**Product**
A floor-mounted six-axis industrial robot arm for loading machines, tending presses, palletizing and grinding.

**Who needs it and why**
- Factories that run their own machines and pay for the repairs. A stopped arm stops a line, so their own fitters must be able to mend it.

**Ratings**
- Payload 20 kg, with its centre of mass up to 100 mm from the tool face
- Reach 1.7 m from the base axis to the wrist centre
- Speeds in deg/s: base turn 122, upper arm 162, forearm 136, forearm roll 273, wrist bend 300, flange turn 375
- Total travel, at least: 280°, 180°, 165°, 320°, 200° and 600°, in the same order
- Return to a taught point within 0.1 mm

**Fits to**
- Existing pedestals: four M16 on a 340 mm square, two 12 mm dowels 350 mm apart
- Tools to ISO 9409-1-50-4-M6
- The existing control cabinet: 220 V, 5.6 kW, heavy-duty connectors of sizes 24B and 10B

**Site and handling**
- Dusty halls, IP50
- At most 275 kg, lifted by a shop crane

**Repair and safety**
- Any motor comes out with hand tools while the main links stay joined
- Axis positions survive a power cut
- An overrun at full speed must not break a main link

**Volume, cost and maker**
- 300 a year; a mid-priced product, so cost matters but does not come before uptime
- The maker is a small machine builder. It cannot make precision gears, and tooling must pay back at this volume

# The design

**1. The stretched arm sets the loads**

The worst pose is the arm straight out and level. With J1 to J6 counted from the floor, the load's centre then lies 1.76 m from J2 and 1.18 m from J3. The payload alone asks 20 × 9.81 × 1.76 = 345 N m of J2 and 231 N m of J3. With the arm's own weight I estimate 856 and 405 N m, still to be tested. With the hand bent square, J4 and J5 hold 20 × 9.81 × 0.308 = 60 N m, or about 65 with the wrist.

**2. Link lengths leave room for the elbow's motor**

J2 stands 250 mm ahead of J1 and 540 mm up. The upper arm is 585 mm long. The J4 axis runs 235 mm over J3, with the wrist centre 835 mm out. Reach is 250 + 585 + √(235² + 835²) = 1,702 mm. The 235 mm offset lets the J4 motor lie between the elbow barrel and the J4 axis.

**3. Each large joint is driven where it turns**

A parallelogram could keep the J3 motor down at the shoulder. It loses its grip near its flat positions, so it suits 165° of forearm travel badly, and it adds pivots to maintain. J3 therefore carries its own drive. Reducer and motor weigh 15.5 kg and cost J2 15.5 × 9.81 × 0.585 = 89 N m.

J1 to J3 get bought cycloidal reducers, whose own angular ball bearings carry the links. J1 and J2 share one 2 kW motor type, and J4 to J6 share one 400 W type, which keeps the buyer's spares few.

| Axis | Asked, N m | Rated / peak, N m | Motor at full speed, rpm (limit) |
|---|---|---|---|
| J1 | 423 to ramp the payload, about twice that with the arm | 1,047 / 3,100 | 2,623 (3,000) |
| J2 | 856 held | 901 / 2,690 | 2,997 (3,000) |
| J3 | 405 held | 412 / 1,020 | 3,468 (4,000) |
| J4 | 65 | 76 / 216 | 4,550 (5,000) |
| J5 | 65 | 82 / 178 | 4,000 (5,000) |
| J6 | 20, load 100 mm off axis | 44 / 96 | 4,615 (5,000) |

The J1 figure is 20 × 2.01² × 5.24 rad/s².

**4. The J3 reducer is squeezed from both sides**

Size 40E holds 412 N m against 405. The next one here, 110E, is 8.1 kg heavier and would add 46 N m at J2, taking it to 902 of its 901. I keep the 40E and limit the duty instead.

**5. A one-sided upper arm keeps the motors reachable**

An arm that straddles both barrels would be stiffer, but it needs second bearings and covers the motors. Mine bolts to the reducers on one side, and the J2 and J3 motors sit open on the other. It is a closed tube with about 8 mm of wall at mid-span and a dish at each end for the screws. Hard steel plates, 4 mm thick, keep the M12 heads out of the aluminium. I estimate 38 MPa at its root against 60 endured, still to be tested.

**6. Wrist motors sit just behind the wrist**

Motors behind the elbow would need nested shafts along the whole forearm. Two 1.6 kg motors in the fork cost J3 only about 23 N m, and each needs one short belt under a side cover.

- J4 has a hollow strain-wave unit, 50:1, behind a 2:1 belt, so leads can pass through it.
- J5 has a strain-wave set, 80:1, in one cheek.
- J6 is driven by a shaft on the J5 axis, a mitre gear pair and an 80:1 unit. With the reducer last, a degree of gear play shows as 1/80 of a degree at the tool. The motor's pulley has 26 teeth and the shaft's 24. With 24 on both, J6 would get only 371 deg/s in one direction when J5 runs at full speed, because the shared axis then adds 50 rpm. This costs the buyer one more pulley among the spares.

The wrist hangs on two thin bearings 98.5 mm apart. With the J5 axis upright, the payload loads each with 60 N m / 0.0985 m = 0.6 kN, against ratings of 15 and 11.4 kN. The main bearing's inner ring slides onto its seat by hand, because nothing can back it once the wrist is between the cheeks. Its play of up to 0.023 mm (80 g5) shows as 0.05 mm at the tool face.

**7. Leads run outside where they wear, inside where they twist**

The J1 motor stands on its own axis, so no cable can pass there. Three conduits loop from the base to the turret, and a fitter can change them without opening a joint. The thick one runs through the upper arm to the elbow. The wrist's four leads pass the hollow J4 in an acetal sleeve, and a coil in the neck takes up the roll. Two battery cells, each behind a diode, keep the encoder counts; one can be changed while the other works.

**8. Overruns bend a pin**

J1, J2 and J3 meet steel pins with polyurethane rings. At a yield strength of 355 MPa, the large pin's 30 mm root yields fully at 355 × 30³ / 6 = 1,600 N m, then bends and is replaced. That takes 1,600 / 0.034 = 47 kN at the ring; whether the links stand it must be worked out.

J2's forward buffer meets its lug at 118° from upright. At floor level, with the forearm fully raised, the wrist reaches the floor at 131° and the elbow at 136°, so a lug much further round would act too late.

**9. Making, at 300 a year**

- **Main links and side covers:** sand castings. Die-casting tools would not pay back, and welded links would need jigs and still the same machining. As a rule, shapes get 1.5° of draft and 3 mm of stock on machined faces. The base is cast iron and the turret ductile iron, where weight loads no lifting axis. Every casting beyond J2 is A356, heat-treated.
- **Shafts, carriers, caps:** turned C45, with bearing journals ground.
- **Adapter and pinion housing:** turned 6061-T6.
- **Plates and brackets:** laser-cut, with few bends.
- **Gaskets:** cut with steel-rule dies.
- **Bought:** motors, reducers, belts, pulleys, mitre gears, bearings, seals, connectors, warning plates.

**10. Assembly and service**

1. Fit out the base. Put the J1 reducer under the turret, set both on the base and screw the carrier from below.
2. Fit the J1 motor, then the J2 reducer and motor.
3. Hang the upper arm on the J2 carrier.
4. Build the elbow with its J3 and J4 drives on the bench, then screw it to the arm.
5. Screw the neck to J4 from inside.
6. Build fork and wrist on the bench and shim the mitre gears. Coil the wrist's leads in the neck and clamp them in the fork's gland, then join the fork to the neck with four screws.
7. Pull in and plug the other leads, grease, and zero each axis with a 6 mm gauge.

The J4 motor leaves through the elbow's hatch, those of J5 and J6 under the side covers. Brakes are in the motors, so whatever an axis holds up must be propped before its motor comes off. A forgotten prop would let the arm, or the hand with its load, fall, so warning plates beside the J2 and J3 motors, on the elbow's hatch and on both side covers call for it. They are glued to the links and covers, so they stay when a motor is changed.

**11. Check against the brief**

- **Reach:** met, 1,702 mm.
- **Payload:** within the ratings on estimated weights, to be tested. J2 works at 95% and J3 at 98% of rating, so parts that weigh more must be lightened, and anything mounted on the forearm comes off the 20 kg.
- **Speeds:** all six are reached by gearing, to be tested under load: with the gearing at 85%, lifting the stretched arm at full speed asks 856 × 2.83 rad/s / 0.85 = 2.85 kW of J2's 2 kW motor, which is for short moves only. Its curve must show 9.1 N m at 2,997 rpm. With J5 at full speed too, J6's motor turns at 5,050 × 24 / 26 = 4,662 rpm, within its 5,000.
- **Travel:** met, at 310, 180, 185, 360, 230 and 720°. J2 has just what is asked, because its forward buffer must act above the floor. At floor level, a lowered forearm still touches the floor before J2's forward end. The stops that J4 and J5 need must leave them at least 320 and 200°.
- **Repeatability:** to be tested.
- **Mass:** about 248 kg as drawn, within the limit of 275; to be weighed.
- **Lifting:** not shown. The two M16 eyebolts sit on the base's sides, under most of the weight, and are pulled across their thread. Their strength that way and a steadying sling must be worked out.
- **Pedestal, tool face, connectors:** met, with four M16 on 340 mm and dowels 350 mm apart, four M6 on a 50 mm circle, and sizes 24B and 10B.
- **Supply:** 220 V met. The motors' ratings add up to 6.7 kW, and J1 to J3 may ramp together, so 5.6 kW isn't shown. It is to be measured, and the controller must cap the sum.
- **IP50:** to be tested. The pedestal must close the base's underside.
- **Motor changes:** met as drawn. For J4, two cable ties are cut first, and its plate passes the cast window with only 1 mm a side, so the first castings must be tried and a tight window milled.
- **Positions kept without power:** provided for, to be tested.
- **Overrun:** missed on J4 and J5, to be worked out and tested on J1 to J3, met on J6, which turns freely. J4 and J5 have no stop pins, so a lost zero could wind up the leads or drive the hand into the fork. They must get hard stops sized for full speed, which may take up to 40° and 30° of their travel. Still to be worked out are the energy of hand and load, the blow that reducers and castings can take, and the room for the stops at the J4 ring and between the cheeks. Forwards, J2's pin may need up to 17° to stop the arm, and at floor level a raised forearm leaves 13°, so the wrist may still touch, and the J3 conduit's loop a little earlier; with the forearm lower, the hand meets the floor first. The pin must stop J2 within fewer degrees, or the buyer confirm high enough pedestals.
- **Cost:** not costed; drives, castings and the patterns' payback must be priced.

The J4 bearing is tight too: an estimated 555 of 580 N m when J1, J2 and J3 ramp together. The controller therefore limits J1 and J3 to 300 deg/s² and J2 to 200, with J2 and J3 at half when they ramp together. If weighing raises the 555, these limits must come down. The conduit loops also need more than 600 mm behind the base axis.

The model that follows doesn't have the stops of J4 and J5 yet, and I won't release it without them.

design.py (build123d, millimetres) builds the pieces and their assembly, and ends with product, the parts list, where each made piece names the folder of its shop programs. Part 1 of 5:

FILE: design.py
"""Six-axis industrial arm, 20 kg at 1.7 m."""

import math
from functools import cache
from types import SimpleNamespace as Sizes

from build123d import *


# ---------------------------------------------------------------- axes and pose
SHOULDER_X, SHOULDER_Z = 250, 540  # J2 from the J1 axis and over the floor
ARM_LENGTH = 585  # J2 to J3
ELBOW_OFFSET = 235  # J3 to the J4 axis
FOREARM_LENGTH = 835  # J3 to the wrist centre, along J4
HAND_LENGTH = 208  # wrist centre to the tool face
POSE = {"J1": 70, "J2": 55.5, "J3": -30, "J4": 0, "J5": -29, "J6": 0}  # from home: upper arm upright, forearm level
RANGE = {"J1": (-155, 155), "J2": (-115, 65), "J3": (-75, 110), "J4": (-180, 180), "J5": (-115, 115), "J6": (-360, 360)}
RAMP = {"J1": 300, "J2": 200, "J3": 300}  # deg/s2 at most with the rated load, set in the controller; J2 and J3 take half each when they ramp together

# Each link's frame: x along the link, y along J2, z up at home, but towards the back on the upper arm.
BASE = Rot(0, 0, -POSE["J1"])
TURRET = Location()
ARM = Pos(SHOULDER_X, 0, SHOULDER_Z) * Rot(0, -90 - POSE["J2"], 0)
ELBOW = ARM * Pos(ARM_LENGTH, 0, 0) * Rot(0, 90 - POSE["J3"], 0)
NECK = ELBOW * Pos(0, 0, ELBOW_OFFSET)
FORK = NECK * Pos(FOREARM_LENGTH, 0, 0)
WRIST = FORK * Rot(0, -POSE["J5"], 0)

# ---------------------------------------------------------------- shop sizes
STOCK = 3  # on cast faces that are machined
DRAFT = 1.5
LEAD_IN = 0.8  # chamfer of seats and pilots
DRILL_POINT = 140
SHAFT_PRESS = 0.01  # bearing seats k5
SHAFT_SLIDE = 0.01  # off the seat of J5's main bearing, g5: its inner ring stands still with the fork, and the carrier slides into it by hand
HOUSING_PRESS, FORK_PRESS = 0.06, 0.05  # R7 in aluminium, which still grips at 80 C
SMALL_PRESS = 0.006  # those of the two smallest bearings
PLUG_SEAT = 20  # spot face
# Hard stops: a steel pin, its flange screwed into a recess of the link, carries a polyurethane ring under a washer
# Past the ring's stroke the pin bends at its root, 11 to 17 degrees after an overrun at full load and speed, and is then replaced
LARGE_STOP = Sizes(flange=72, thick=12, pcd=54, screw=10, thread=21, shank=30, root=3, length=61, ring=(26, 50, 30))  # J1 and J2: bends at 1,600 N m
SMALL_STOP = Sizes(flange=48, thick=8, pcd=36, screw=6, thread=14, shank=16, root=2, length=37, ring=(14, 40, 18))  # J3: bends at 240 N m, which is 11.5 kN on the ear
STOP_SUNK, STOP_RIM, STOP_WASHER, STOP_THREAD = 5, 4, (6.4, 30, 1.5), 12.5
STOP_GRIP = 0.6  # a pin stretches its ring by so much
ZERO_WIDTH = 6  # an axis stands at zero when a gauge of this size fits the groove or hole in both of its links
PITCH = {3: 0.5, 4: 0.7, 5: 0.8, 6: 1, 8: 1.25, 10: 1.5, 12: 1.75, 16: 2}
TAP_DRILL = {3: 2.5, 4: 3.3, 5: 4.2, 6: 5, 8: 6.8, 10: 8.5, 12: 10.2, 16: 14}
CLEAR = {3: 3.4, 4: 4.5, 5: 5.5, 6: 6.6, 8: 9, 10: 11, 12: 13.5, 16: 18}
HEAD = {3: 5.5, 4: 7, 5: 8.5, 6: 10, 8: 13, 10: 16, 12: 18}  # ISO 4762
KEY_SIZE = {2: 2, 3: 2.5, 4: 3, 5: 4, 6: 5, 8: 6, 10: 8, 12: 10}
UP, DOWN, NEAR, FAR, FRONT, BACK = (0, 0, 1), (0, 0, -1), (0, -1, 0), (0, 1, 0), (1, 0, 0), (-1, 0, 0)
ON, UNDER = (Align.CENTER, Align.CENTER, Align.MIN), (Align.CENTER, Align.CENTER, Align.MAX)
FLIP = Rot(180, 0, 0)


def spot(x, y, z, out):
    """A place on a face; its z points out of the metal."""
    return Location(Plane((x, y, z), x_dir=(0, 1, 0) if out[0] else (1, 0, 0), z_dir=out))


def polar(r, angle):
    return r * math.cos(math.radians(angle)), r * math.sin(math.radians(angle))


def ring(face, pcd, count, start=0):
    """Places evenly round a bolt circle."""
    return [face * Pos(*polar(pcd / 2, start + 360 * k / count)) for k in range(count)]


def corners(face, along, across):
    return [face * Pos(i * along / 2, j * across / 2) for i, j in ((1, 1), (-1, 1), (-1, -1), (1, -1))]


def lifted(places, height):
    return [p * Pos(0, 0, height) for p in places]


def stop_holes(stop, *seats):
    return [p for seat in seats for p in ring(seat, stop.pcd, 4, 45)]


def zero_mark(floor, turn, length, depth):
    """A groove that starts at that place on its floor and runs towards turn."""
    return Sizes(floor=floor * Rot(0, 0, turn), length=length, depth=depth)


# ---------------------------------------------------------------- bought drives
# Cycloidal reducers: z = 0 is the seat of the case flange, the output looks up. cluster: radius and angle of each screw of one post; dowel: those of the carrier's dowel.
RV160 = Sizes(flange=280, thick=22, pcd=252, count=12, start=15, screw=12, sunk=13, pilot=228, back=45, nose=226, nose_z=34, carrier=190, face=42,
              posts=3, cluster=[(80, -17), (80, 0), (80, 17), (56, 0)], dowel=(80, 38), ratio=129, grams=26400, rated=1568)
RV110 = Sizes(flange=244, thick=20, pcd=226, count=12, start=12, screw=10, sunk=0, pilot=204, back=36, nose=186, nose_z=28, carrier=160, face=36,
              posts=3, cluster=[(68, -17.5), (68, 0), (68, 17.5), (47, 0)], dowel=(68, 38), ratio=111, grams=17400, rated=1078)
RV40 = Sizes(flange=190, thick=20, pcd=175, count=16, start=0, screw=8, sunk=0, pilot=156, back=36, nose=150, nose_z=28, carrier=124, face=36,
             posts=2, cluster=[(48, -25), (48, 0), (48, 25)], dowel=(50, 57), ratio=153, grams=9300, rated=412)
CARRIER_SCREW, CARRIER_THREAD, RV_BEARING = 12, 22, 12
CARRIER_DOWEL, OUTPUT_DOWEL, JOINT_DOWEL = (8, 20), (4, 12), (6, 16)  # size and length
DOWEL_FLOAT = 1  # each way along a slot that points at the joint's pilot or other dowel, so that its dowel sets only the angle
PILOT_RUN_OUT = 6  # the pilots of J2 and J3 are bored so far past the reducer's back, out into the grease room
FACE_SEAL, FACE_GROOVE = (34, 2.5), (3.4, 2)  # O-ring round each carrier's bore, inside its screws: bore, cord; width and depth of a face groove
# Servo motors: z = 0 is the flange face, the shaft looks up. stator, brake, encoder: the lengths behind the face; seal: the O-ring under the flange.
M130 = Sizes(frame=130, flange=15, pilot=110, pilot_z=5, pcd=145, screw=8, shaft=22, shaft_z=57, key=(6, 32), stator=128, brake=44, encoder=38, seal=(116, 2.5),
             grams=9500, torque=9.55, name="AC servo motor 130 frame, 220 V 2 kW 2000 rpm (3000 at most), oil seal, thermal protector, 24 V brake, 17-bit absolute encoder")
M110 = Sizes(frame=110, flange=14, pilot=95, pilot_z=5, pcd=130, screw=8, shaft=19, shaft_z=55, key=(6, 32), stator=112, brake=38, encoder=30, seal=(100, 2.5),
             grams=6200, torque=5, name="AC servo motor 110 frame, 220 V 1.5 kW 3000 rpm (4000 at most), oil seal, thermal protector, 24 V brake, 17-bit absolute encoder")
M60 = Sizes(frame=60, flange=7, pilot=50, pilot_z=3, pcd=70, screw=5, shaft=14, shaft_z=30, key=(5, 20), stator=64, brake=28, encoder=20,
            grams=1600, torque=1.27, name="AC servo motor 60 frame, 220 V 400 W 3000 rpm (5000 at most), thermal protector, 24 V brake, 17-bit absolute encoder")
# Strain wave unit 32 with hollow shaft, on J4; z = 0 is its flange's seat
J4_UNIT = Sizes(flange=147, thick=11, pcd=132, count=12, body=115, back=32.5, top=21, face=25, output=97, out_pcd=72, bore=36, shaft=44,
                hub=54, hub_z=-39.5, hub_pcd=45, dowel=15, ratio=50)
# Strain wave cup set 25, high-torque type, on J5; z = 0 is the circular spline's seat
J5_SET = Sizes(ring=85, thick=10, pcd=75, count=12, teeth=63.5, cup=21.8, boss=40, boss_thick=5, bore=20, boss_pcd=30, screw=6, hub=13, hub_z=12, ratio=80,
               rated=82, peak=178)
# Strain wave unit 20, high-torque type, on J6; z = 0 is its flange's seat
J6_UNIT = Sizes(flange=93, thick=7, pcd=82, count=8, body=72, back=8, nose=63, nose_z=21, output=60, face=35, out_pcd=44, dowel=270, recess=20, teeth=50.8, hub=17, hub_z=2.5, ratio=80,
                rated=44, peak=96)
BELT_PITCH, BELT_WIDTH, PULLEY_WIDTH, PULLEY_HUB = 5, 9, 13, 9  # HTD 5M
SMALL_TEETH, J4_TEETH, J6_TEETH = 24, 48, 26  # J6_TEETH: on its motor, which so keeps within its speed when J5 turns too
J4_BELT, J5_BELT, J6_BELT = 62, 72, 100  # teeth


def belt_centres(teeth, first, second):
    """The distance between two pulleys that a belt of so many teeth spans."""
    r1, r2, c = first * BELT_PITCH / math.tau, second * BELT_PITCH / math.tau, teeth * BELT_PITCH / 3
    for _ in range(20):
        a = math.asin((r1 - r2) / c)
        c = (teeth * BELT_PITCH - r1 * (math.pi + 2 * a) - r2 * (math.pi - 2 * a)) / (2 * math.cos(a))
    return round(c, 2)


def cluster_places(unit, face):
    return [face * Pos(*polar(r, a + 360 * k / unit.posts)) for k in range(unit.posts) for r, a in unit.cluster]


def carrier_dowel(unit, face):
    """Its x points away from the reducer's axis."""
    radius, angle = unit.dowel
    return face * Rot(0, 0, angle) * Pos(radius, 0)


def output_dowel(unit, face):
    """Between two screws of a strain wave unit's output; its x points away from the axis."""
    return face * Rot(0, 0, unit.dowel) * Pos(unit.out_pcd / 2, 0)


def motor_places(motor, face):
    return ring(face, motor.pcd, 4, 45)


# ---------------------------------------------------------------- base
FOOT, FOOT_THICK, FOOT_CORNER = 400, 28, 30
BASE_TOP = 277
BASE_WALL = [(149, FOOT_THICK - 4), (146, 168), (144.2, 174), (142.5, 268), (134, BASE_TOP)]  # radius, height
BASE_BORE, BASE_CEILING = 131, 238  # inside radius and height
BASE_RIB = [(140, 20), (140, 84), (218, 27), (218, 20)]
BOX_BACK, BOX_SIDE, BOX_TOP, BOX_WALL = -240, 112, 245, 10  # connector box
STOP_LUG, STOP_LUG_X = (136, 84), -168  # carries the J1 stop
HAND_HOLE, HAND_HOLE_SIZE = spot(-130, 0, 142, BACK), (120, 104)  # from the box to the J1 drain and carrier screws
EARTH_STUD, EARTH_SEAT, EARTH_LUG = spot(-144, 0, 65, BACK), 36, Sizes(palm=10, thick=1.7, tube=5.5, bore=3.8, start=10, end=18)
J1_SEAT_Z = 302
J1_CARRIER_Z = J1_SEAT_Z - RV160.face
J1_NOSE_ROOM = (RV160.nose + 6, J1_SEAT_Z - RV160.nose_z - 3)  # diameter, floor
ANCHOR_SPAN, ANCHOR_SEAT, ANCHOR_SEAT_Z = 340, 40, 26  # four M16
ANCHORS = corners(spot(0, 0, ANCHOR_SEAT_Z, UP), ANCHOR_SPAN, ANCHOR_SPAN)
FOOT_DOWELS = [spot(0, y, 0, DOWN) for y in (-175, 175)]  # 12 H7
J1_CARRIER_FACE, J1_SCREW_SEAT = spot(0, 0, BASE_CEILING + 2, DOWN), 22
J1_CARRIER_HOLES = cluster_places(RV160, J1_CARRIER_FACE)
J1_DRAIN = [J1_CARRIER_FACE]
J1_DOWEL = carrier_dowel(RV160, spot(0, 0, J1_CARRIER_Z, DOWN)) * FLIP
J1_STOP, BASE_FACE = spot(-194, 0, BASE_TOP - STOP_SUNK, UP), RV160.flange + 10
BASE_ZERO = zero_mark(spot(134, 0, BASE_TOP - 5, UP), 0, 12, 5)
EYE_Z, EYE_SEAT, EYE_THREAD = 242, 36, 30.5
EYES = [spot(0, 141.5, EYE_Z, FAR), spot(0, -141.5, EYE_Z, NEAR)]
PLATE_FACE = spot(BOX_BACK, 0, 135, BACK)
PLATE_SIZE, PLATE_WINDOW, PLATE_THICK = (216, 212), (184, 180), 5
PLATE_SCREW_SPAN = (202, 198)
PLATE_HOLES = [PLATE_FACE * Pos(i * PLATE_SCREW_SPAN[0] / 2, j * PLATE_SCREW_SPAN[1] / 2) for i in (-1, 0, 1) for j in (-1, 0, 1) if i or j]
PANEL_FACE = spot(-182, BOX_SIDE, 120, FAR)
PANEL_SIZE, PANEL_WINDOW, PANEL_THICK = (104, 134), (76, 106), 2  # battery panel
PANEL_HOLES = corners(PANEL_FACE, 90, 120)
FLAT_GASKET, FLAT_GASKET_SQUEEZED = 1.5, 1.25  # rubber, under the connector plate, the battery panel and the elbow's hatch
LABEL_FACE, LABEL, LABEL_SEAT, LABEL_THREAD = spot(140, 0, 252, FRONT), (50, 14, 1), (90, 16), 6.5  # the rating plate
LABEL_HOLES = [LABEL_FACE * Pos(x, 0) for x in (-21, 21)]

# ---------------------------------------------------------------- turret
DRUM = [(139, J1_SEAT_Z - STOCK), (139, 396), (92, 416), (58, 422)]  # radius, height
DRUM_ROOM = [(111, 351), (118, 362), (118, 377), (84, 400), (60, 408), (52, 420)]
J1_MOTOR_Z, J1_PAD = 442, 66
SHOULDER_R, SHOULDER_FAR = 133, 68
SEAT_Y = -62  # where the J2 and J3 reducers sit on their barrels
# The web from drum to barrel: height, then middle and radius of its rear and of its front
WEB = [(299, 20, 114, 168, 47), (335, 20, 113, 168, 47), (366, 26, 106, 168, 48), (396, 66, 78, 178, 52), (420, 124, 61, 200, 56), (450, 145, 59, 230, 57), (500, 152, 58, 245, 57), (570, 180, 57, 250, 56)]
WEB_POCKET, WEB_POCKET_Y = [(152, 316), (192, 316), (192, 394), (152, 432), (124, 478), (106, 478), (106, 424), (152, 388)], -22
J2_MOTOR_Y = 36
SHOULDER_ROOM = [(99, -25), (114, -14), (114, 7), (106, 15), (52, 15)]  # radius, y
SHOULDER_POCKET = 112  # radius round the motor
J2_SEAT_FACE, J2_MOTOR_FACE = RV110.flange + 6, 2 * SHOULDER_POCKET - 14  # machined diameters
J2_LUG = [(125, -39), (174, -39), (164, -50), (125, -63)]  # forward stop: radius and angle about J2; acts before the wrist of a raised forearm meets the floor
J2_BACK_LUG = [(125, 164), (174, 164), (164, 175), (125, 188)]  # rear stop: radius and angle about J2
J2_MARK = [(246, 650), (246, 675), (292, 673), (292, 650)]  # zero pad
J2_GAUGE = (33, 131)  # where the gauge pin of J2 lies, ahead of the axis and above it
TURRET_ZEROS = (zero_mark(spot(148, 0, J1_SEAT_Z + 4, DOWN), 0, 24, 4), zero_mark(spot(SHOULDER_X + J2_GAUGE[0], -20, SHOULDER_Z + J2_GAUGE[1] - ZERO_WIDTH / 2, UP), -90, 46, 7))  # J1, J2
J1_SEAT = spot(0, 0, J1_SEAT_Z, DOWN)
J1_MOTOR = spot(0, 0, J1_MOTOR_Z, UP)
J2_SEAT = spot(SHOULDER_X, SEAT_Y, SHOULDER_Z, NEAR)
J2_MOTOR = spot(SHOULDER_X, J2_MOTOR_Y, SHOULDER_Z, FAR)
J1_CASE_HOLES = ring(J1_SEAT, RV160.pcd, RV160.count, RV160.start)
J2_CASE_HOLES = ring(J2_SEAT, RV110.pcd, RV110.count, RV110.start)
J1_FILL = [spot(0, 104, 408, UP)]
J2_FILL = [J2_MOTOR * Pos(0, -88)]
BRACKET_FACE, BRACKET_SEAT = spot(-121, 0, 398, UP), (26, 68)
BRACKET_HOLES = [BRACKET_FACE * Pos(0, y) for y in (-22, 22)]
TURRET_CLIP_HOLE, TURRET_CLIP_SEAT = spot(35, 117, 398, UP), 32  # holds the end of the J2 conduit

# ---------------------------------------------------------------- upper arm (x from J2 to J3, z towards its back)
ARM_BOSS_J2, ARM_BOSS_J3 = 104, 83  # radii
ARM_BACK = [(150, 101), (300, 98), (450, 92)]
ARM_FRONT = [(100, -67), (170, -48), (290, -40), (400, -42), (490, -52)]
ARM_FRONT_LEAVES = (-64, -116)  # where the front edge leaves the two bosses
ARM_INNER, ARM_PARTING, ARM_RIM, ARM_OUTER = -96, -107, -132, -176
ARM_LEVELS = [(ARM_INNER, 4), (-100, 1.2), (ARM_PARTING, 0), (-120, 0.6), (-135, 2), (-150, 5), (-162, 10.5), (-171, 20), (ARM_OUTER, 32)]  # y, inset
ARM_SLOPES = ([(10, ARM_RIM), (90, -146), (184, -182)], [(590, ARM_RIM), (510, -148), (423, -182)])  # the rim rises to the tube
DISH_Y = -120
DISHES = ([(0, 0, 91), (114, 24, 42)], [(ARM_LENGTH, 0, 70), (490, 26, 40)])  # x, z, radius of the two ends of each dish
# The tube's bore: x, middle y, z, half depth, half width, corner
ARM_ROOM = [(130, -140, 24, 22, 32, 18), (170, -142, 24, 24, 46, 21), (215, -137, 27, 31, 57, 28), (300, -136, 28, 32, 59, 29), (390, -137, 27, 31, 57, 28), (430, -142, 26, 24, 47, 21), (464, -140, 26, 22, 33, 18)]
ARM_PAD_Y, CARRIER_Y = -93, SEAT_Y - RV110.face
ARM_PADS = ((0, 89), (ARM_LENGTH, 71))  # x and radius of the faces on the two carriers
J2_CLUSTER_TURN, J3_CLUSTER_TURN, CLUSTER_POCKET, CLUSTER_Y = 80, 90, 26, -113
CLUSTER_PLATE, CLUSTER_PLATE_THICK, CLUSTER_PLATE_HOLE = 24, 4, 13  # hard steel, spreads the load of a cluster's screws on the aluminium
J2_DISH = spot(0, CLUSTER_Y, 0, NEAR) * Rot(0, 0, J2_CLUSTER_TURN)
J3_DISH = spot(ARM_LENGTH, CLUSTER_Y, 0, NEAR) * Rot(0, 0, J3_CLUSTER_TURN)
J2_CARRIER_HOLES, J3_CARRIER_HOLES = cluster_places(RV110, J2_DISH), cluster_places(RV40, J3_DISH)
ARM_DOWELS = [carrier_dowel(unit, dish * Pos(0, 0, CLUSTER_Y - CARRIER_Y)) * FLIP for unit, dish in ((RV110, J2_DISH), (RV40, J3_DISH))]
ARM_DRAINS, DRAIN_SEAT = [spot(x, DISH_Y + 1, 0, NEAR) for x in (0, ARM_LENGTH)], 38
USER_PADS, USER_PAD = [spot(x, -179, 25, NEAR) for x in (190, 411)], (20, 60)
USER_HOLES = [p * Pos(0, z) for p in USER_PADS for z in (-21, 21)]
ARM_CLIPS = [spot(x, DISH_Y + 1, 19, NEAR) * Rot(0, 0, 90) for x in (112, 478)]
CLIP_THREAD = 12
J2_STOP, J3_STOPS = spot(167, -91, -6, FAR), [spot(446, -99, -14, FAR), spot(460, -99, 62, FAR) * Rot(0, 0, 45)]  # the floors of their recesses; J3 has one for each end
ARM_STOPS = [(LARGE_STOP, J2_STOP)] + [(SMALL_STOP, seat) for seat in J3_STOPS]
J2_STOP_THROUGH, J2_STOP_WALL = stop_holes(LARGE_STOP, J2_STOP)[-1:], 28  # this thread runs out into the tube
J3_GAUGE = (26, 109)  # where the gauge pin of J3 lies, behind the axis and below it
ARM_ZEROS, ARM_ZERO_DEPTH = [spot(J2_GAUGE[1], ARM_INNER, -J2_GAUGE[0], FAR), spot(ARM_LENGTH - J3_GAUGE[1], ARM_INNER, J3_GAUGE[0], FAR)], 10
THICK_CONDUIT, THIN_CONDUIT = 40, 25
CLIP_REACH = 11  # from the conduit to a clip's screw
ARM_CLIP_HOLES = [p * Pos(THICK_CONDUIT / 2 + CLIP_REACH, 0) for p in ARM_CLIPS]

# ---------------------------------------------------------------- elbow housing (origin on J3, x along the forearm)
ELBOW_R, ELBOW_FAR, ELBOW_WALL = 116, 80, 7
# The bent leg: its back and front from J3, square to the leg, and the radii with which they turn into the collar
LEG_BACK, LEG_FRONT, LEG_BACK_BEND, LEG_FRONT_BEND, LEG_START, LEG_END = -101, 61, 78, 56, 25, 184
LEG_HALF, LEG_CORNERS, TUBE_R = 55, (22, 50), 78  # half width and corner radii at the barrel; radius at the collar
LEG_TILT = 25.5  # from square to the forearm
COLLAR_R, COLLAR_X = 81, (168, 191)
J4_SEAT_X, BULKHEAD_X = 173, 152
J4_RECESS = J4_UNIT.flange + 2
J3_MOTOR_Y, ELBOW_POCKET, LEG_FLOOR = 45, 95, 104
J3_RECESS, J3_MOTOR_FACE = RV40.flange + 2, 2 * ELBOW_POCKET - 14  # machined diameters
ELBOW_ROOM = [(75, -25), (96, -14), (96, 19), (90, 25), (44, 25)]  # radius, y
EARS = (([(-49, 96), (-64, 136), (-56, 140), (4, 108)], -50), ([(105, 13), (145, 13), (145, 23), (90, 68)], -35))  # J3 hard stops: outline and far side
ELBOW_NEAR, EAR_CORNER, EAR_ROOT = -78, 2.5, 10  # the barrel's rim stands round the reducer's flange, flush with the ears, and backs them; the ears' radii
ELBOW_PAD, ELBOW_PAD_SIZE = spot(120, 0, 328, UP), (64, 50)
ELBOW_PAD_HOLES = corners(ELBOW_PAD, 44, 30)
ZERO_MARK, ZERO_MARK_R, TOP_MARK, TOP_MARK_R = 22, 87, 12, 85  # the blocks under and over the J4 ring: width, and reach from the axis
J4_GAUGE_R = 82
ELBOW_ZEROS = (zero_mark(spot(-J3_GAUGE[0], ELBOW_NEAR + 9, -J3_GAUGE[1], NEAR), math.degrees(math.atan2(-J3_GAUGE[1], -J3_GAUGE[0])), 5, 9),
               zero_mark(spot(COLLAR_X[1] - 10, 0, ELBOW_OFFSET - J4_GAUGE_R, FRONT), -90, 8, 10))  # J3, J4
J3_SEAT = spot(0, SEAT_Y, 0, NEAR)
J3_MOTOR = spot(0, J3_MOTOR_Y, 0, FAR)
J4_SEAT = spot(J4_SEAT_X, 0, ELBOW_OFFSET, FRONT)
J3_CASE_HOLES = ring(J3_SEAT, RV40.pcd, RV40.count, RV40.start)
J4_CASE_HOLES = ring(J4_SEAT, J4_UNIT.pcd, J4_UNIT.count, 15)
J3_FILL = [J3_MOTOR * Pos(0, -66)]
INLET, INLET_SIZE, INLET_BORE = spot(75, -82, 192, NEAR), (68, 60), 36
INLET_HOLES = corners(INLET, 54, 46)
OUTLET, OUTLET_BOSS, OUTLET_SEAT = spot(67, 66, 122, FAR), 46, 50  # M25 x 1.5
# A lug under the barrel carries the clip that holds the end of the J3 conduit
CLIP_LUG, CLIP_LUG_TURN, CLIP_LUG_Y = [(102, -13), (138, -5), (138, 5), (102, 13)], 255, (-10, ELBOW_FAR + 1)  # radius and angle of its corners; its place round J3; its two ends
ELBOW_CLIP_HOLE, ELBOW_CLIP_SEAT = Rot(0, -CLIP_LUG_TURN, 0) * spot(126, CLIP_LUG_Y[1], 0, FAR), 60
ELBOW_CLIP_TURN, PAST_CLIP = 190, 28  # the clip's turn about its screw; from the clip to the conduit's end
HATCH = Rot(0, LEG_TILT, 0) * spot(-103, 0, 146, BACK)  # square to the leg
HATCH_SIZE, HATCH_WINDOW, HATCH_THICK = (110, 152), (90, 126), 3
HATCH_HOLES = [HATCH * Pos(x, y) for x in (-50, 50) for y in (-62, 0, 62)]
J4_CENTRES = belt_centres(J4_BELT, J4_TEETH, SMALL_TEETH)
MOTOR_PLATE = 5
J4_MOTOR_X = 103
J4_MOTOR = spot(J4_MOTOR_X, 0, ELBOW_OFFSET - J4_CENTRES, FRONT)
# A lug on each side wall carries the J4 motor's plate and leaves the belt a way round its pulley
J4_PLATE_SLOTS = [(side * 36.5, up) for side in (-1, 1) for up in (4, 21)]  # from the motor's axis
LUG_PAD, LUG_SEAT, LUG_THICK, LUG_RELIEF = 14, 16, 10, 1.5
LUG_HOLES = [J4_MOTOR * Pos(*slot, MOTOR_PLATE) * FLIP for slot in J4_PLATE_SLOTS]

# ---------------------------------------------------------------- forearm neck (x as the elbow's, on the J4 axis)
NECK_ROOT, NECK_END, NECK_WALL = 195, 560, 6
ROOT_R, ROOT_END = 76, 214
# x, half height, half width, corner radius outside and inside
NECK_ROWS = [(205, 74, 74, 72, 66), (240, 71.5, 71.5, 69.5, 63.5), (275, 69, 69, 67, 61), (315, 67.5, 68, 65, 59), (355, 66, 68.5, 57, 51), (400, 65, 70, 42, 39),
             (450, 65, 73, 27, 38), (500, 66.5, 77, 14, 47), (535, 68, 79.5, 7, 54), (NECK_END + STOCK, 68.5, 80.5, 5, 56)]
NECK_FLOOR, NECK_SEAT, NECK_BORE = 208, 88, 56
NECK_FLANGE = 18
J4_OUTPUT_X = J4_SEAT_X + J4_UNIT.face
J4_OUTPUT_HOLES = ring(spot(NECK_FLOOR, 0, 0, FRONT), J4_UNIT.out_pcd, J4_UNIT.count)
J4_WASHER_PLATE = (NECK_BORE + 1, NECK_SEAT - 1, CLUSTER_PLATE_THICK)  # hard steel: the output screws press the aluminium with 60 MPa through it
J4_DOWEL = output_dowel(J4_UNIT, spot(J4_OUTPUT_X, 0, 0, FRONT)) * FLIP
NECK_ZERO = zero_mark(spot(209, 0, -J4_GAUGE_R, BACK), 90, 8, 10)
JOINT_SPAN, SCALLOP_R, NECK_WASHER = (140, 114), 10, (8.4, 16, 1.6)  # the four corner screws
NECK_HOLES = corners(spot(NECK_END - NECK_FLANGE, 0, 0, BACK), *JOINT_SPAN)
NECK_SCREW_SEAT, NECK_SCREW_STOCK, SEAT_SHIFT = 25, 2, 2.8  # their spot faces lie off centre, clear of the neck's wall
NECK_SCREW_SEATS = corners(spot(NECK_END - NECK_FLANGE, 0, 0, BACK), *[span + 2 * SEAT_SHIFT for span in JOINT_SPAN])
JOINT_DOWELS = [(72, 40), (-72, -40)]  # y, z; 6 H7
NECK_DOWELS = [spot(NECK_END, y, z, FRONT) * Rot(0, 0, math.degrees(math.atan2(z, y))) for y, z in JOINT_DOWELS]  # a reamed hole, and a slot in line with it

# ---------------------------------------------------------------- fork and side covers (origin at the wrist centre)
FORK_BACK, FORK_R, FORK_SIDE = NECK_END - FOREARM_LENGTH, 67.5, 80
GAP, GAP_BACK, SWING_R = 54.5, -66, 54  # half the room between the cheeks
BELT_ROOM_BACK, BELT_ROOM_R, BELT_FLOOR, BELT_ROOM_CORNER = -243, 56, 64, 12
FORK_ROOM = [(-255, 60), (-104, 60), (-86, 30)]  # x, half height
FORK_ROOM_SIDE, FORK_MOUTH = 56, 88
FORK_PAD, FORK_PAD_SIZE = spot(-178, 0, 98, UP), (62, 100)
FORK_PAD_HOLES = corners(FORK_PAD, 42, 80)
CHEEK_MARKS, J5_GAUGE_X = [(-2, -71), (17, -71)], 7.5  # the zero groove of J5 lies between the two pips
FORK_ZERO = zero_mark(spot(J5_GAUGE_X, -62, 64, UP), 90, 11, 4)
NEAR_FLOOR, FAR_FLOOR = spot(0, -BELT_FLOOR, 0, NEAR), spot(0, BELT_FLOOR, 0, FAR)
J5_MOTOR = NEAR_FLOOR * Pos(-belt_centres(J5_BELT, SMALL_TEETH, SMALL_TEETH), 0)
J6_MOTOR = FAR_FLOOR * Pos(-belt_centres(J6_BELT, J6_TEETH, SMALL_TEETH), 0)
MOTOR_WINDOW, PLUG_ROOM, PLATE_SCREWS = (68, 66), 11, (82, 64)  # the window is that much higher on the side of the plugs
J5_PLATE_HOLES, J6_PLATE_HOLES = corners(J5_MOTOR, *PLATE_SCREWS), corners(J6_MOTOR, *PLATE_SCREWS)
NEAR_BORE, FAR_BORE, CARRIER_PCD, RETAINER_PCD = 92, 78, 101, 92
CARRIER_HOLES, RETAINER_HOLES = ring(NEAR_FLOOR, CARRIER_PCD, 8, 22.5), ring(FAR_FLOOR, RETAINER_PCD, 6, 30)
COVER_BACK, COVER_HEIGHT, COVER_SKIRT, COVER_BEVEL, COVER_WALL, COVER_LAND = -252, 20, 6, (24, 38), 4, 5
GASKET, REBATE, REBATE_REACH = 2, 1.35, 3  # the foam, squeezed by a third in a rebate that reaches so far to each side of the belt room's edge
COVER_RIM, COVER_POCKET = 61.5, 8
COVER_SCREWS = [(-234, COVER_RIM), (-82, COVER_RIM), (COVER_RIM, 0), (-82, -COVER_RIM), (-234, -COVER_RIM)]
COVER_LANDS = [spot(x, y, COVER_LAND, UP) for x, y in COVER_SCREWS]
COVER_SEATS = [spot(0, -FORK_SIDE, 0, NEAR), spot(0, FORK_SIDE, 0, FAR)]
COVER_HOLES = [seat * Pos(*p) for seat in COVER_SEATS for p in COVER_SCREWS]
FORK_JOINT = spot(FORK_BACK, 0, 0, BACK)
FORK_DOWELS = [spot(FORK_BACK, y, z, BACK) for y, z in JOINT_DOWELS]
LEAD_PLATE_HOLES = [FORK_JOINT * Pos(y, 0) for y in (-52, 52)]

# ---------------------------------------------------------------- wrist housing (origin at the wrist centre, x towards the tool)
WRIST_R, WRIST_SIDE, WRIST_NECK_R = 59, 52, 51
NOSE_R, NOSE_X, NOSE_CONE = 57, (107, 121), 9
WRIST_ROOM_R, WRIST_ROOM_SIDE, WRIST_BORE, NOSE_PILOT = 48, (22, 27), 86, 92  # the room's sides: near and far
MAIN_BEARING, FAR_BEARING, SHAFT_BEARING, INPUT_BEARING, PILOT_BEARING = (80, 100, 10), (60, 78, 10), (12, 28, 8), (10, 22, 6), (8, 16, 5)
SPLINE_Y = 56  # the J5 circular spline's seat, from the middle
CUP_Y = SPLINE_Y - J5_SET.cup
BEARING_Y = 35  # the main bearing's inner side
CARRIER_SEAT = MAIN_BEARING[0] - SHAFT_SLIDE
OUTPUT_SEAL = (85, 100, 6)  # outside it, in the same bore
OUTPUT_SEAL_Y = WRIST_SIDE - 0.5
CUP_FACE, TRUNNION_FACE = spot(0, -CUP_Y, 0, NEAR), spot(0, WRIST_SIDE, 0, FAR)
BEARING_FACE, WRIST_FACE, CUP_ROOM = spot(0, -WRIST_SIDE, 0, NEAR), 2 * WRIST_R + 8, MAIN_BEARING[1] - 7
CUP_HOLES = ring(CUP_FACE, J5_SET.boss_pcd, 8)
TRUNNION_SPIGOT, TRUNNION_PCD = 38, 49
TRUNNION_HOLES = ring(TRUNNION_FACE, TRUNNION_PCD, 6, 30)
NOSE_FACE, NOSE_PCD = spot(NOSE_X[1], 0, 0, FRONT), 103
NOSE_HOLES = ring(NOSE_FACE, NOSE_PCD, 8, 22.5)
WRIST_FILL = [spot(0, 0, -WRIST_R + 2, DOWN), spot(0, 0, WRIST_R - 2, UP)]  # inlet and outlet of the bevel gears' grease
WRIST_ZERO = zero_mark(spot(J5_GAUGE_X, -44, WRIST_R - 3, UP), -90, 12, 3)

# ---------------------------------------------------------------- turned pieces; in the wrist z is the distance from its centre
SPIGOT_PLAY, BREAK = 0.04, 0.5  # off the shaft of a pilot; broken edges
SLEEVE_COLLAR, SLEEVE_COLLAR_THICK, SLEEVE_TUBE, SLEEVE_END = 62, 3, (29, 34), 112  # it ends 8 behind the J4 pulley
CARRIER_FLANGE, CARRIER_FLANGE_THICK, CARRIER_BORE = 110, 6, 66
CARRIER_FLANGE_HOLES = ring(Pos(0, 0, BELT_FLOOR + CARRIER_FLANGE_THICK), CARRIER_PCD, len(CARRIER_HOLES), 22.5)
SPLINE_HOLES = ring(Pos(0, 0, SPLINE_Y), J5_SET.pcd, J5_SET.count, 15)
CAP_Z, CAP_THICK, CAP_BOSS, CAP_RECESS, CAP_LIP = SPLINE_Y + J5_SET.thick, 9, 30, 63, 1
CAP_HOLES = lifted(SPLINE_HOLES, J5_SET.thick + CAP_THICK)
J5_FILL = ring(Pos(0, 0, CAP_Z + CAP_THICK), 51, 2, 90)  # inlet and outlet of the strain wave's grease
INPUT_BEARING_Z = SPLINE_Y + J5_SET.hub_z
INPUT_SEAL, SEAL_SLEEVE_Z = (13, 22, 4), INPUT_BEARING_Z + INPUT_BEARING[2]  # it runs on a hardened sleeve
# The input bearing takes the wave generator's thrust, 143 N at peak torque: towards the cup on the cap's lip, away from it on a circlip. The cap is steel, so the ring stays tight when warm
INPUT_CIRCLIP = Sizes(groove=23, width=1.1, thick=1, z=SEAL_SLEEVE_Z, back=2.5, tips=1.5, lug=2.1, eyes=(4.5, 8.2), gap=5.1)  # DIN 472, 22
INPUT_SEAL_Z = SEAL_SLEEVE_Z + INPUT_CIRCLIP.width + 0.5 + INPUT_SEAL[2]
PULLEY_SEAT, PULLEY_Z, SHAFT_END, END_WASHER_Z, END_THREAD = 80, 81, 90, 90.5, 10  # both wrist pulleys
END_WASHER = (4.3, 16, 1.2)  # bears on the hub, half a millimetre off the shaft's end, so that the screw clamps all that is on the shaft
CLAMP, CLAMP_Z, CLAMP_THICK, CLAMP_END = 46, CUP_Y + J5_SET.boss_thick, 3, 28
CLAMP_HOLES = ring(Pos(0, 0, CLAMP_Z + CLAMP_THICK), J5_SET.boss_pcd, len(CUP_HOLES))
PILOT_BEARING_Z = CLAMP_Z + CLAMP_THICK - PILOT_BEARING[2]
PILOT_SPRING, PINION_SPRING = (12.8, 15.6, 0.2, 0.9), (23, 27.6, 0.3, 1.4)  # wave washers behind the two floating bearings: bore, outside, sheet, working height
SHAFT, KEY, KEY_LENGTH, KEY_DEPTH = 10, 3, 8, 1.8  # DIN 6885
PULLEY_KEY_Z, GENERATOR_KEY_Z, BEVEL_KEY_Z = 84.8, SPLINE_Y + J5_SET.hub_z / 2, 20.5
TRUNNION_Z, TRUNNION_SHOULDER, TRUNNION_SCREW_Z, TRUNNION_POCKET = (28, 77), 66, 69, 8
TRUNNION_SCREW_SEATS = ring(Pos(0, 0, TRUNNION_SCREW_Z), TRUNNION_PCD, len(TRUNNION_HOLES), 30)
SHIM = (73, 77.8, 0.5)  # between far bearing and retainer, picked to take up the wrist's end play
FAR_BEARING_Z = BELT_FLOOR - FAR_BEARING[2] - SHIM[2]
SHAFT_BEARINGS_Z = (30, 58)
CIRCLIP = Sizes(groove=29.4, width=1.3, thick=1.2, z=SHAFT_BEARINGS_Z[1] + SHAFT_BEARING[2], back=2.9, tips=1.7, lug=2.2, eyes=(4.4, 11.4), gap=5.4)  # DIN 472, 28
SEAL, SEAL_Z = (12, 28, 7), 69.5
BEVEL = Sizes(module=1.5, teeth=20, face=7, mount=26, hub=22, shaft_end=11, backlash=0.16)
BEVEL_SHIM = (10, 16, 0.5)  # behind each gear, picked to set the mesh
BEVEL_SHOULDER = BEVEL.mount + BEVEL_SHIM[2]
RETAINER = (73, 102, 3)  # bore, outside, thickness
ADAPTER_STEP, ADAPTER_LENGTH, ADAPTER_RIM, ADAPTER_SPIGOT, ADAPTER_SCREW_Z = 94, 31, 17, 6, 12  # z = 0 on the wrist housing
ADAPTER_POCKET = 8
ADAPTER_HOLES = ring(Pos(0, 0, ADAPTER_SCREW_Z), NOSE_PCD, len(NOSE_HOLES), 22.5)
J6_CASE_HOLES = ring(Pos(0, 0, ADAPTER_LENGTH), J6_UNIT.pcd, J6_UNIT.count)
J6_SEAT = NOSE_FACE * Pos(0, 0, ADAPTER_LENGTH)
ADAPTER_ZERO = zero_mark(Pos(0, NOSE_R - 2, ADAPTER_RIM - 8), 90, 6, 8)
# The pinion's housing is piloted in the same bore as the J6 unit, and screwed to the adapter's floor
ADAPTER_FLOOR, ADAPTER_BORE = 8, 42
PINION_HOUSING = Sizes(start=27.5, tube=38, flange=6, pcd=58, count=6)
PINION_SEAT_Z = NOSE_X[1] + ADAPTER_FLOOR
PINION_TOP_Z = PINION_SEAT_Z + PINION_HOUSING.flange
PINION_HOLES = ring(Pos(0, 0, ADAPTER_FLOOR), PINION_HOUSING.pcd, PINION_HOUSING.count)  # on the adapter
PINION_FLANGE_HOLES = ring(Pos(0, 0, PINION_TOP_Z), PINION_HOUSING.pcd, PINION_HOUSING.count)
# The bearing at the reducer's end takes the thrust of gear and wave generator both ways: a retainer clamps its outer ring on a shoulder, and the shaft's end screw its inner ring
PINION_BEARING, PINION_RETAINER, PINION_SPACER = (12, 32, 10), (28, 70, 3), (12.05, 17)  # bore, outside, width
PINION_BEARINGS_Z, PINION_COLLAR = (31, PINION_TOP_Z - PINION_BEARING[2]), 16
J6_SEAT_Z = NOSE_X[1] + ADAPTER_LENGTH
PINION_HUB_Z, PINION_WASHER_Z = J6_SEAT_Z - J6_UNIT.back, J6_SEAT_Z + J6_UNIT.hub_z  # the two faces of the wave generator's hub
PINION_SHOULDER, PINION_END, PINION_KEY_Z = PINION_HUB_Z - 0.5, PINION_WASHER_Z - 0.5, PINION_HUB_Z + 4.8
# Tool flange, ISO 9409-1-50-4-M6; z = 0 on the gearbox's output
FLANGE_LENGTH = HAND_LENGTH - J6_SEAT_Z - J6_UNIT.face
FLANGE_HUB, FLANGE_RIM, FLANGE_RIM_THICK, FLANGE_SPIGOT, FLANGE_PILOT, FLANGE_PCD = 59, 70, 6, 3, (31.5, 6), 50
FLANGE_CENTRING = (63, 6)  # h8, for tools that centre on the outside
FLANGE_RIM_Z = FLANGE_LENGTH - FLANGE_CENTRING[1] - FLANGE_RIM_THICK
TOOL_HOLES, TOOL_DOWEL = ring(Pos(0, 0, FLANGE_LENGTH), FLANGE_PCD, 4, 45), ring(Pos(0, 0, FLANGE_LENGTH), FLANGE_PCD, 1, 90)
FLANGE_SCREW_Z, FLANGE_POCKET = 12, 9.5
FLANGE_HOLES = ring(Pos(0, 0, FLANGE_SCREW_Z), J6_UNIT.out_pcd, 8, 22.5)
J6_DOWEL = output_dowel(J6_UNIT, Location()) * FLIP
FLANGE_ZERO = zero_mark(Pos(0, FLANGE_RIM / 2, FLANGE_RIM_Z - 0.5), 90, 4, FLANGE_RIM_THICK + 0.5)

# ---------------------------------------------------------------- sheet pieces, board and fittings
WRIST_PLATE, SLOT = (100, 92), 9.5
J4_PLATE = Sizes(half=31, wing=44, wing_from=-5, tongue=11, knee=41, radius=5, end=40)  # its bent tongue carries the wrist's leads
TIES, TIE, TIE_NOTCH = (21, 32), Sizes(wide=4.8, thick=1.3, head=(8, 7.9, 5.6)), (6, 3)  # two cable ties, so far along the tongue
TONGUE_TOP = J4_PLATE.knee + J4_PLATE.radius + MOTOR_PLATE
THICK_PORT, THIN_PORTS = (46, -54), [(-62, -54), (-16, -54)]  # on the connector plate, y down: the moving conduits leave above the cabinet's cables
POWER_SOCKET = Sizes(at=(0, 62), size=(140, 43, 29), cut=(112, 36), screws=(130, 32), modules=(3, 3, 3, 12, 12, 12))  # size 24B
SIGNAL_SOCKET = Sizes(at=(0, 4), size=(93, 43, 29), cut=(66, 36), screws=(83, 32), modules=(12, 12, 12))  # size 10B; modules: the contacts of each
SOCKETS, MODULE = (POWER_SOCKET, SIGNAL_SOCKET), 14.6
GLAND_LEADS = ((-4, 9.5), (5, 6))  # place and size of the power and the encoder lead in a thin conduit
END_CAP, END_CAP_BORE, END_CAP_DEPTH, END_CAP_FLOOR = 29, 24, 14, 4  # stretched over the free end of a thin conduit
COIL = Sizes(start=225, end=515, radius=46, turns=4)  # the slack of the wrist's leads in the neck
GASKET_EDGES = (REBATE_REACH - 0.2, 0.5 - REBATE_REACH)  # from the belt room's edge
LEAD_PLATE, LEAD_PLATE_CORNER, LEAD_PLATE_THICK, LEAD_GLAND, LEAD_PITCH = (120, 96), 40, 3, Sizes(d=32, thread=10, across=36, high=35), 9  # holds the wrist's leads at the fork
BOARD, BOARD_CORNER, BOARD_THICK, BOARD_SCREWS, STANDOFF, BATTERY_PLUG = (68, 98), 3, 1.6, (59, 89), 10, (0, 40)
CELL_X, CELL_TOP, CELL_PEG, CELL_PEGS = 11, 19, 2.64, [(6, -2.75), (-6, -49.23)]  # the two AA holders' plus pins, and their pegs from there
BRACKET_THICK, BRACKET_BEND, BRACKET_RADIUS, BRACKET_KNEE = 4, 35, 8, 24  # the knee lies that far behind the screws
BRACKET_NECK, BRACKET_SLOPE, BRACKET_WING = 14, 48, (-76, 98)
BRACKET_FOLD = Pos(-BRACKET_KNEE, 0, -BRACKET_RADIUS) * Rot(0, -BRACKET_BEND, 0) * Pos(0, 0, BRACKET_RADIUS)  # underside of the slope
BRACKET_CLIPS = [(THICK_CONDUIT, -48), (THIN_CONDUIT, 10), (THIN_CONDUIT, 64)]  # conduit, y
CLIP_ALONG = -33  # down the slope
CLIP_BAND, CLIP_LINER, CLIP_WIDTH = 1, 1.8, 15
WARNING = (60, 22, 0.5)  # the warning plates

# ================================================================ features and outlines
class Bore(BasePartObject):
    """A flat-bottomed hole or seat, down from each place, with a lead-in."""

    def __init__(self, d, depth, lead=0.0, above=0.0, mode=Mode.ADD):
        mouth = [(d / 2, -lead), (d / 2 + lead, 0)] if lead else []
        super().__init__(turned([(0, -depth), (d / 2, -depth), *mouth, *([(d / 2 + lead, above)] if above or not lead else []), (0, above)]), mode=mode)


class Drilled(BasePartObject):
    """A blind hole that ends in the drill's point; reamed: its size and depth after reaming."""

    def __init__(self, d, depth, reamed=None, mode=Mode.ADD):
        point = d / 2 / math.tan(math.radians(DRILL_POINT / 2))
        mouth = [(d / 2, -reamed[1]), (reamed[0] / 2, -reamed[1]), (reamed[0] / 2, 0)] if reamed else [(d / 2, 0)]
        super().__init__(turned([(0, -depth - point), (d / 2, -depth), *mouth, (0, 0)]), mode=mode)


class Tapped(Drilled):
    """A blind thread, drilled three pitches deeper."""

    def __init__(self, d, depth):
        super().__init__(TAP_DRILL[d], depth + 3 * PITCH[d], (d, depth))


def slot_depth(dowel):
    return dowel[1] / 2 + 1


def slot_floor(dowel):
    with BuildSketch() as floor:
        SlotCenterToCenter(2 * DOWEL_FLOAT, dowel[0])
    return Pos(0, 0, -slot_depth(dowel)) * floor.face()


class DowelSlot(BasePartObject):
    """A blind slot for half of a dowel, along x."""

    def __init__(self, dowel, mode=Mode.ADD):
        super().__init__(Solid.extrude(slot_floor(dowel), (0, 0, slot_depth(dowel))), mode=mode)


class Pocket(BasePartObject):
    """A rectangle with round corners, down from each place."""

    def __init__(self, size, corner, depth, above=0.0, mode=Mode.ADD):
        with BuildSketch(Plane.XY.offset(-depth)) as outline:
            RectangleRounded(*size, corner)
        super().__init__(Solid.extrude(outline.sketch.face(), (0, 0, depth + above)), mode=mode)


def zero_groove(mark):
    with BuildSketch() as floor:
        with Locations((mark.length / 2, 0)):
            SlotCenterToCenter(mark.length, ZERO_WIDTH)
    return mark.floor * Solid.extrude(floor.sketch.face(), (0, 0, mark.depth + 1))

def face_groove(seal):
    """For an O-ring of that bore and cord, down from z = 0."""
    return tube(seal[0], seal[0] + 2 * FACE_GROOVE[0], -FACE_GROOVE[1], 0)


def half_section(points, rounds=()):
    """A face in the XZ plane from (radius, z) points; rounds: (index of a point, radius)."""
    face = Face(Wire.make_polygon([(r, 0, z) for r, z in points]))
    for k, radius in rounds:
        face = face.fillet_2d(radius, [face.vertices().sort_by_distance((points[k][0], 0, points[k][1]))[0]])
    return face


def turned(points, rounds=()):
    return Solid.revolve(half_section(points, rounds), 360, Axis.Z)


def barrel(x, z, points, rounds=()):
    """A body of revolution about a line along y, from (radius, y) points."""
    return spot(x, 0, z, FAR) * turned(points, rounds)


def lean(height):
    return abs(height) * math.tan(math.radians(DRAFT))


def outline(points, corner=0.0):
    anticlockwise = sum(a[0] * b[1] - a[1] * b[0] for a, b in zip(points, [*points[1:], points[0]])) > 0
    face = Face(Wire.make_polygon([(*p, 0) for p in (points if anticlockwise else points[::-1])]))
    return face.fillet_2d(corner, face.vertices()) if corner else face


def drafted_box(a, b, back, front=None, draft=DRAFT):
    """A rounded section 2 a by 2 b whose sides lean in from the parting, y = 0."""
    edges, ends, tilt = [], [], math.radians(90 - draft)
    for sx, sy in ((1, 1), (-1, 1), (-1, -1), (1, -1)):
        corner, radius = Vector(sx * (a - b / math.tan(tilt)), sy * b), (front or back) if sx > 0 else back
        ways = [(Vector(sx * a, 0) - corner).normalized(), Vector(-sx, 0)][::sx * sy]
        reach, handle = radius * math.tan(tilt / 2), radius * 4 / 3 * math.tan(tilt / 4)
        ends.append([corner + way * reach for way in ways])
        edges.append(Edge.make_bezier(ends[-1][0], corner + ways[0] * (reach - handle), corner + ways[1] * (reach - handle), ends[-1][1]))
    for k, ridge in enumerate(([], [(-a, 0)], [], [(a, 0)])):
        run = [ends[k][1], *(ridge if draft else []), ends[(k + 1) % 4][0]]
        edges += [Edge.make_line(p, q) for p, q in zip(run, run[1:])]
    return Face(Wire(edges))


def bow(x, y, radius, start, end):
    """A round end as a spline, for lofts."""
    turns = [start + (end - start) * k / 8 for k in range(9)]
    return Edge.make_spline([Vector(x, y) + Vector(*polar(radius, t)) for t in turns], [Vector(*polar(math.radians(end - start) * radius / 8, t + 90)) for t in (start, end)], parameters=list(range(9)), scale=False)


def arc(x, y, radius, start, end):
    return Edge.make_three_point_arc(*[Vector(x, y) + Vector(*polar(radius, t)) for t in (start, (start + end) / 2, end)])


def egg(first, second, end=arc):
    """The outline round two circles, each (x, y, radius)."""
    (x1, y1, r1), (x2, y2, r2) = first, second
    way = math.degrees(math.atan2(y2 - y1, x2 - x1))
    half = math.degrees(math.acos((r1 - r2) / math.hypot(x2 - x1, y2 - y1)))
    a, b = end(*first, way + half, way + 360 - half), end(*second, way - half, way + half)
    return Face(Wire([a, Edge.make_line(a @ 1, b @ 0), b, Edge.make_line(b @ 1, a @ 0)]))


def tapered(face, height, draft=DRAFT):
    """A prism up from the XY plane, with draft."""
    return Solid.extrude_taper(face, (0, 0, height), draft)


def side_view(y):
    """The plane on which x and z are sketched at that y; it looks towards -y."""
    return Plane.XZ.offset(-y)


def lug(points, corner, near, far):
    """A boss drawn in x and z that runs from the parting, y = 0, to both sides with draft."""
    return (spot(0, 0, 0, NEAR) * tapered(outline(points, corner), -near)).fuse(spot(0, 0, 0, FAR) * tapered(outline([(x, -z) for x, z in points], corner), far))


def rounded(size, corner):
    return outline([(i * size[0] / 2, j * size[1] / 2) for i, j in ((1, 1), (-1, 1), (-1, -1), (1, -1))], corner)


def fork_outline(back, radius, corner):
    """Round about J5, square with round corners at the back."""
    with BuildSketch() as sketch:
        with BuildLine():
            Polyline((0, radius), (back, radius), (back, -radius), (0, -radius))
            ThreePointArc((0, -radius), (radius, 0), (0, radius))
        make_face()
        if corner:
            fillet(sketch.vertices().group_by(Axis.X)[0], corner)
    return sketch.face()


def belt_room(by=0):
    """The outline of the room under a side cover, or one so far outside it."""
    return fork_outline(BELT_ROOM_BACK - by, BELT_ROOM_R + by, BELT_ROOM_CORNER + by)


def stop_face(stop):
    """The machined field round a stop's recess."""
    return stop.flange + 2 * STOP_RIM + 4


def stop_recess(stop, seat):
    with BuildPart() as recess:
        with Locations((0, 0, STOP_SUNK)):
            Bore(stop_face(stop), 0, above=STOCK + 1)
            Bore(stop.flange, STOP_SUNK, LEAD_IN)
        with Locations(stop_holes(stop, Location())):
            Tapped(stop.screw, stop.thread)
    return seat * recess.part


def grown(size, by):
    return size[0] + 2 * by, size[1] + 2 * by


# ================================================================ castings: the outside as cast, the cored room, then the machining
@cache
def base_outside():
    with BuildPart() as base:
        with BuildSketch(Plane.XY.offset(-STOCK)):
            RectangleRounded(FOOT, FOOT, FOOT_CORNER)
        extrude(amount=FOOT_THICK + STOCK, taper=DRAFT)
        fillet(base.edges().group_by(Axis.Z)[-1], 4)
        add(turned([(0, BASE_WALL[0][1]), *BASE_WALL, (BASE_WALL[-1][0] - STOCK, BASE_TOP + STOCK), (0, BASE_TOP + STOCK)], [(2, 8), (3, 8), (4, 5)]))
        fillet(base.edges(Select.NEW), 8)
        for turn in (45, 135, 225, 315):  # ribs to the anchors
            rib = [Rot(0, 0, turn) * Face(Wire.make_polygon([(r, side * (9 - lean(z)), z) for r, z in BASE_RIB])) for side in (-1, 1)]
            loft(rib, ruled=True)
        back = BOX_BACK - STOCK - lean(BOX_TOP)
        with BuildSketch(Plane.XY.offset(-STOCK)):
            with Locations((back, 0)):
                RectangleRounded(-back - 60, 2 * (BOX_SIDE + STOCK + lean(BOX_TOP)), 14, align=(Align.MIN, Align.CENTER))
        extrude(amount=BOX_TOP + STOCK, taper=DRAFT)
        with BuildSketch(Plane.XY.offset(BOX_TOP - 5)):
            with Locations((STOP_LUG_X, 0)):
                RectangleRounded(*STOP_LUG, STOP_LUG[1] / 2 - 1)
        extrude(amount=BASE_TOP + STOCK - BOX_TOP + 5, taper=DRAFT)
        fillet(base.edges(Select.NEW).filter_by_position(Axis.Z, BOX_TOP - 1, BOX_TOP + 1), 5)
        split(bisect_by=Plane.YZ.offset(BOX_BACK - STOCK))
        with BuildSketch(Plane.XY.offset(260)):  # zero mark of J1
            with Locations((133, 0)):
                RectangleRounded(17, 35, 3)
        extrude(amount=BASE_TOP + STOCK - 260, taper=DRAFT)
    return base.part


@cache
def base_room():
    with BuildPart() as room:
        add(turned([(0, -STOCK), (BASE_BORE + 3, -STOCK), (BASE_BORE - 3, BASE_CEILING), (0, BASE_CEILING)], [(2, 14)]))
        for eye in EYES:  # bosses for the eyebolts
            with Locations(eye):
                Cylinder(20, 42, align=UNDER, mode=Mode.SUBTRACT)
    return room.part


@cache
def box_room():
    with BuildPart() as room:
        with Locations((BOX_BACK + BOX_WALL, 0, FOOT_THICK)):
            Box(130, 2 * (BOX_SIDE - BOX_WALL), BOX_TOP - BOX_WALL - FOOT_THICK, align=(Align.MIN, Align.CENTER, Align.MIN))
        Cylinder(BASE_WALL[1][0], BOX_TOP, align=ON, mode=Mode.SUBTRACT)
        fillet(room.edges(), 4)
        with Locations(PLATE_FACE):
            Pocket(PLATE_WINDOW, 14, BOX_WALL + 6, 30)
        with Locations(PANEL_FACE):
            Pocket(PANEL_WINDOW, 6, BOX_WALL + 6, 30)
        with Locations(HAND_HOLE):
            Pocket(HAND_HOLE_SIZE, 14, 20, 25)
    return room.part


def panel_seat():
    return PANEL_FACE * Pos(-8, 0) * rounded((PANEL_SIZE[0] + 24, PANEL_SIZE[1] + 8), 11)


def make_base():
    with BuildPart() as base:
        add(base_outside())
        add([base_room(), box_room()], mode=Mode.SUBTRACT)
        split(bisect_by=Plane.XY)
        split(bisect_by=Plane.XY.offset(BASE_TOP), keep=Keep.BOTTOM)
        split(bisect_by=Plane.YZ.offset(BOX_BACK))
        with BuildPart(mode=Mode.SUBTRACT):  # seats and holes
            extrude(panel_seat(), amount=40, dir=FAR)
            with Locations(LABEL_FACE):
                Box(*LABEL_SEAT, 6, align=ON)
            add([stop_recess(LARGE_STOP, J1_STOP), zero_groove(BASE_ZERO)])
            with Locations(spot(0, 0, BASE_TOP, UP)):
                Bore(J1_NOSE_ROOM[0], BASE_TOP - J1_NOSE_ROOM[1], LEAD_IN)
            with Locations(spot(0, 0, J1_NOSE_ROOM[1], UP)):
                Bore(RV160.carrier, J1_NOSE_ROOM[1] - J1_CARRIER_Z, LEAD_IN)
            with Locations(J1_CARRIER_HOLES + J1_DRAIN):
                Bore(J1_SCREW_SEAT, 0, above=4)
            with Locations(J1_CARRIER_HOLES):
                Bore(CLEAR[CARRIER_SCREW], 22)
            with Locations(J1_DRAIN):
                Bore(10, 22)
            with Locations(ANCHORS):
                Bore(ANCHOR_SEAT, 0, above=6)
                Bore(CLEAR[16], FOOT_THICK)
            with Locations(FOOT_DOWELS):
                Bore(12, FOOT_THICK + 2)
            with Locations(EYES):
                Bore(EYE_SEAT, 0, above=6)
                Tapped(16, EYE_THREAD)
            with Locations(J1_DOWEL):
                DowelSlot(CARRIER_DOWEL)
            with Locations(EARTH_STUD):
                Bore(EARTH_SEAT, 0, above=STOCK)
                Bore(6, 16)
            with Locations(PLATE_HOLES + PANEL_HOLES):
                Tapped(5, 9.5)
            with Locations(LABEL_HOLES):
                Tapped(3, LABEL_THREAD)
    return base.part


@cache
def turret_outside():
    r, near = SHOULDER_R, SEAT_Y - STOCK
    with BuildPart() as turret:
        add(turned([(0, DRUM[0][1]), *DRUM, (0, DRUM[-1][1])], [(2, 12)]))
        extrude(Pos(0, 0, 400) * drafted_box(J1_PAD + 1, J1_PAD, 22), amount=J1_MOTOR_Z + STOCK - 400, dir=UP)
        fillet(turret.edges(Select.NEW), 5)
        loft([Pos(0, 0, z) * egg((xa, 0, ra), (xb, 0, rb), bow) for z, xa, ra, xb, rb in WEB])
        add(barrel(SHOULDER_X, SHOULDER_Z, [(0, near), (r - lean(near), near), (r, 0), (r - lean(SHOULDER_FAR), SHOULDER_FAR), (0, SHOULDER_FAR)], [(1, 3), (3, 7)]))
        add(Pos(SHOULDER_X, 0, SHOULDER_Z) * lug([polar(*corner) for corner in J2_LUG], 4, near + 4, 8))
        add(lug(J2_MARK, 3, near + 4, 8))
        add(Pos(SHOULDER_X, 0, SHOULDER_Z) * lug([polar(*corner) for corner in J2_BACK_LUG], 4, near + 4, 8))
    return turret.part
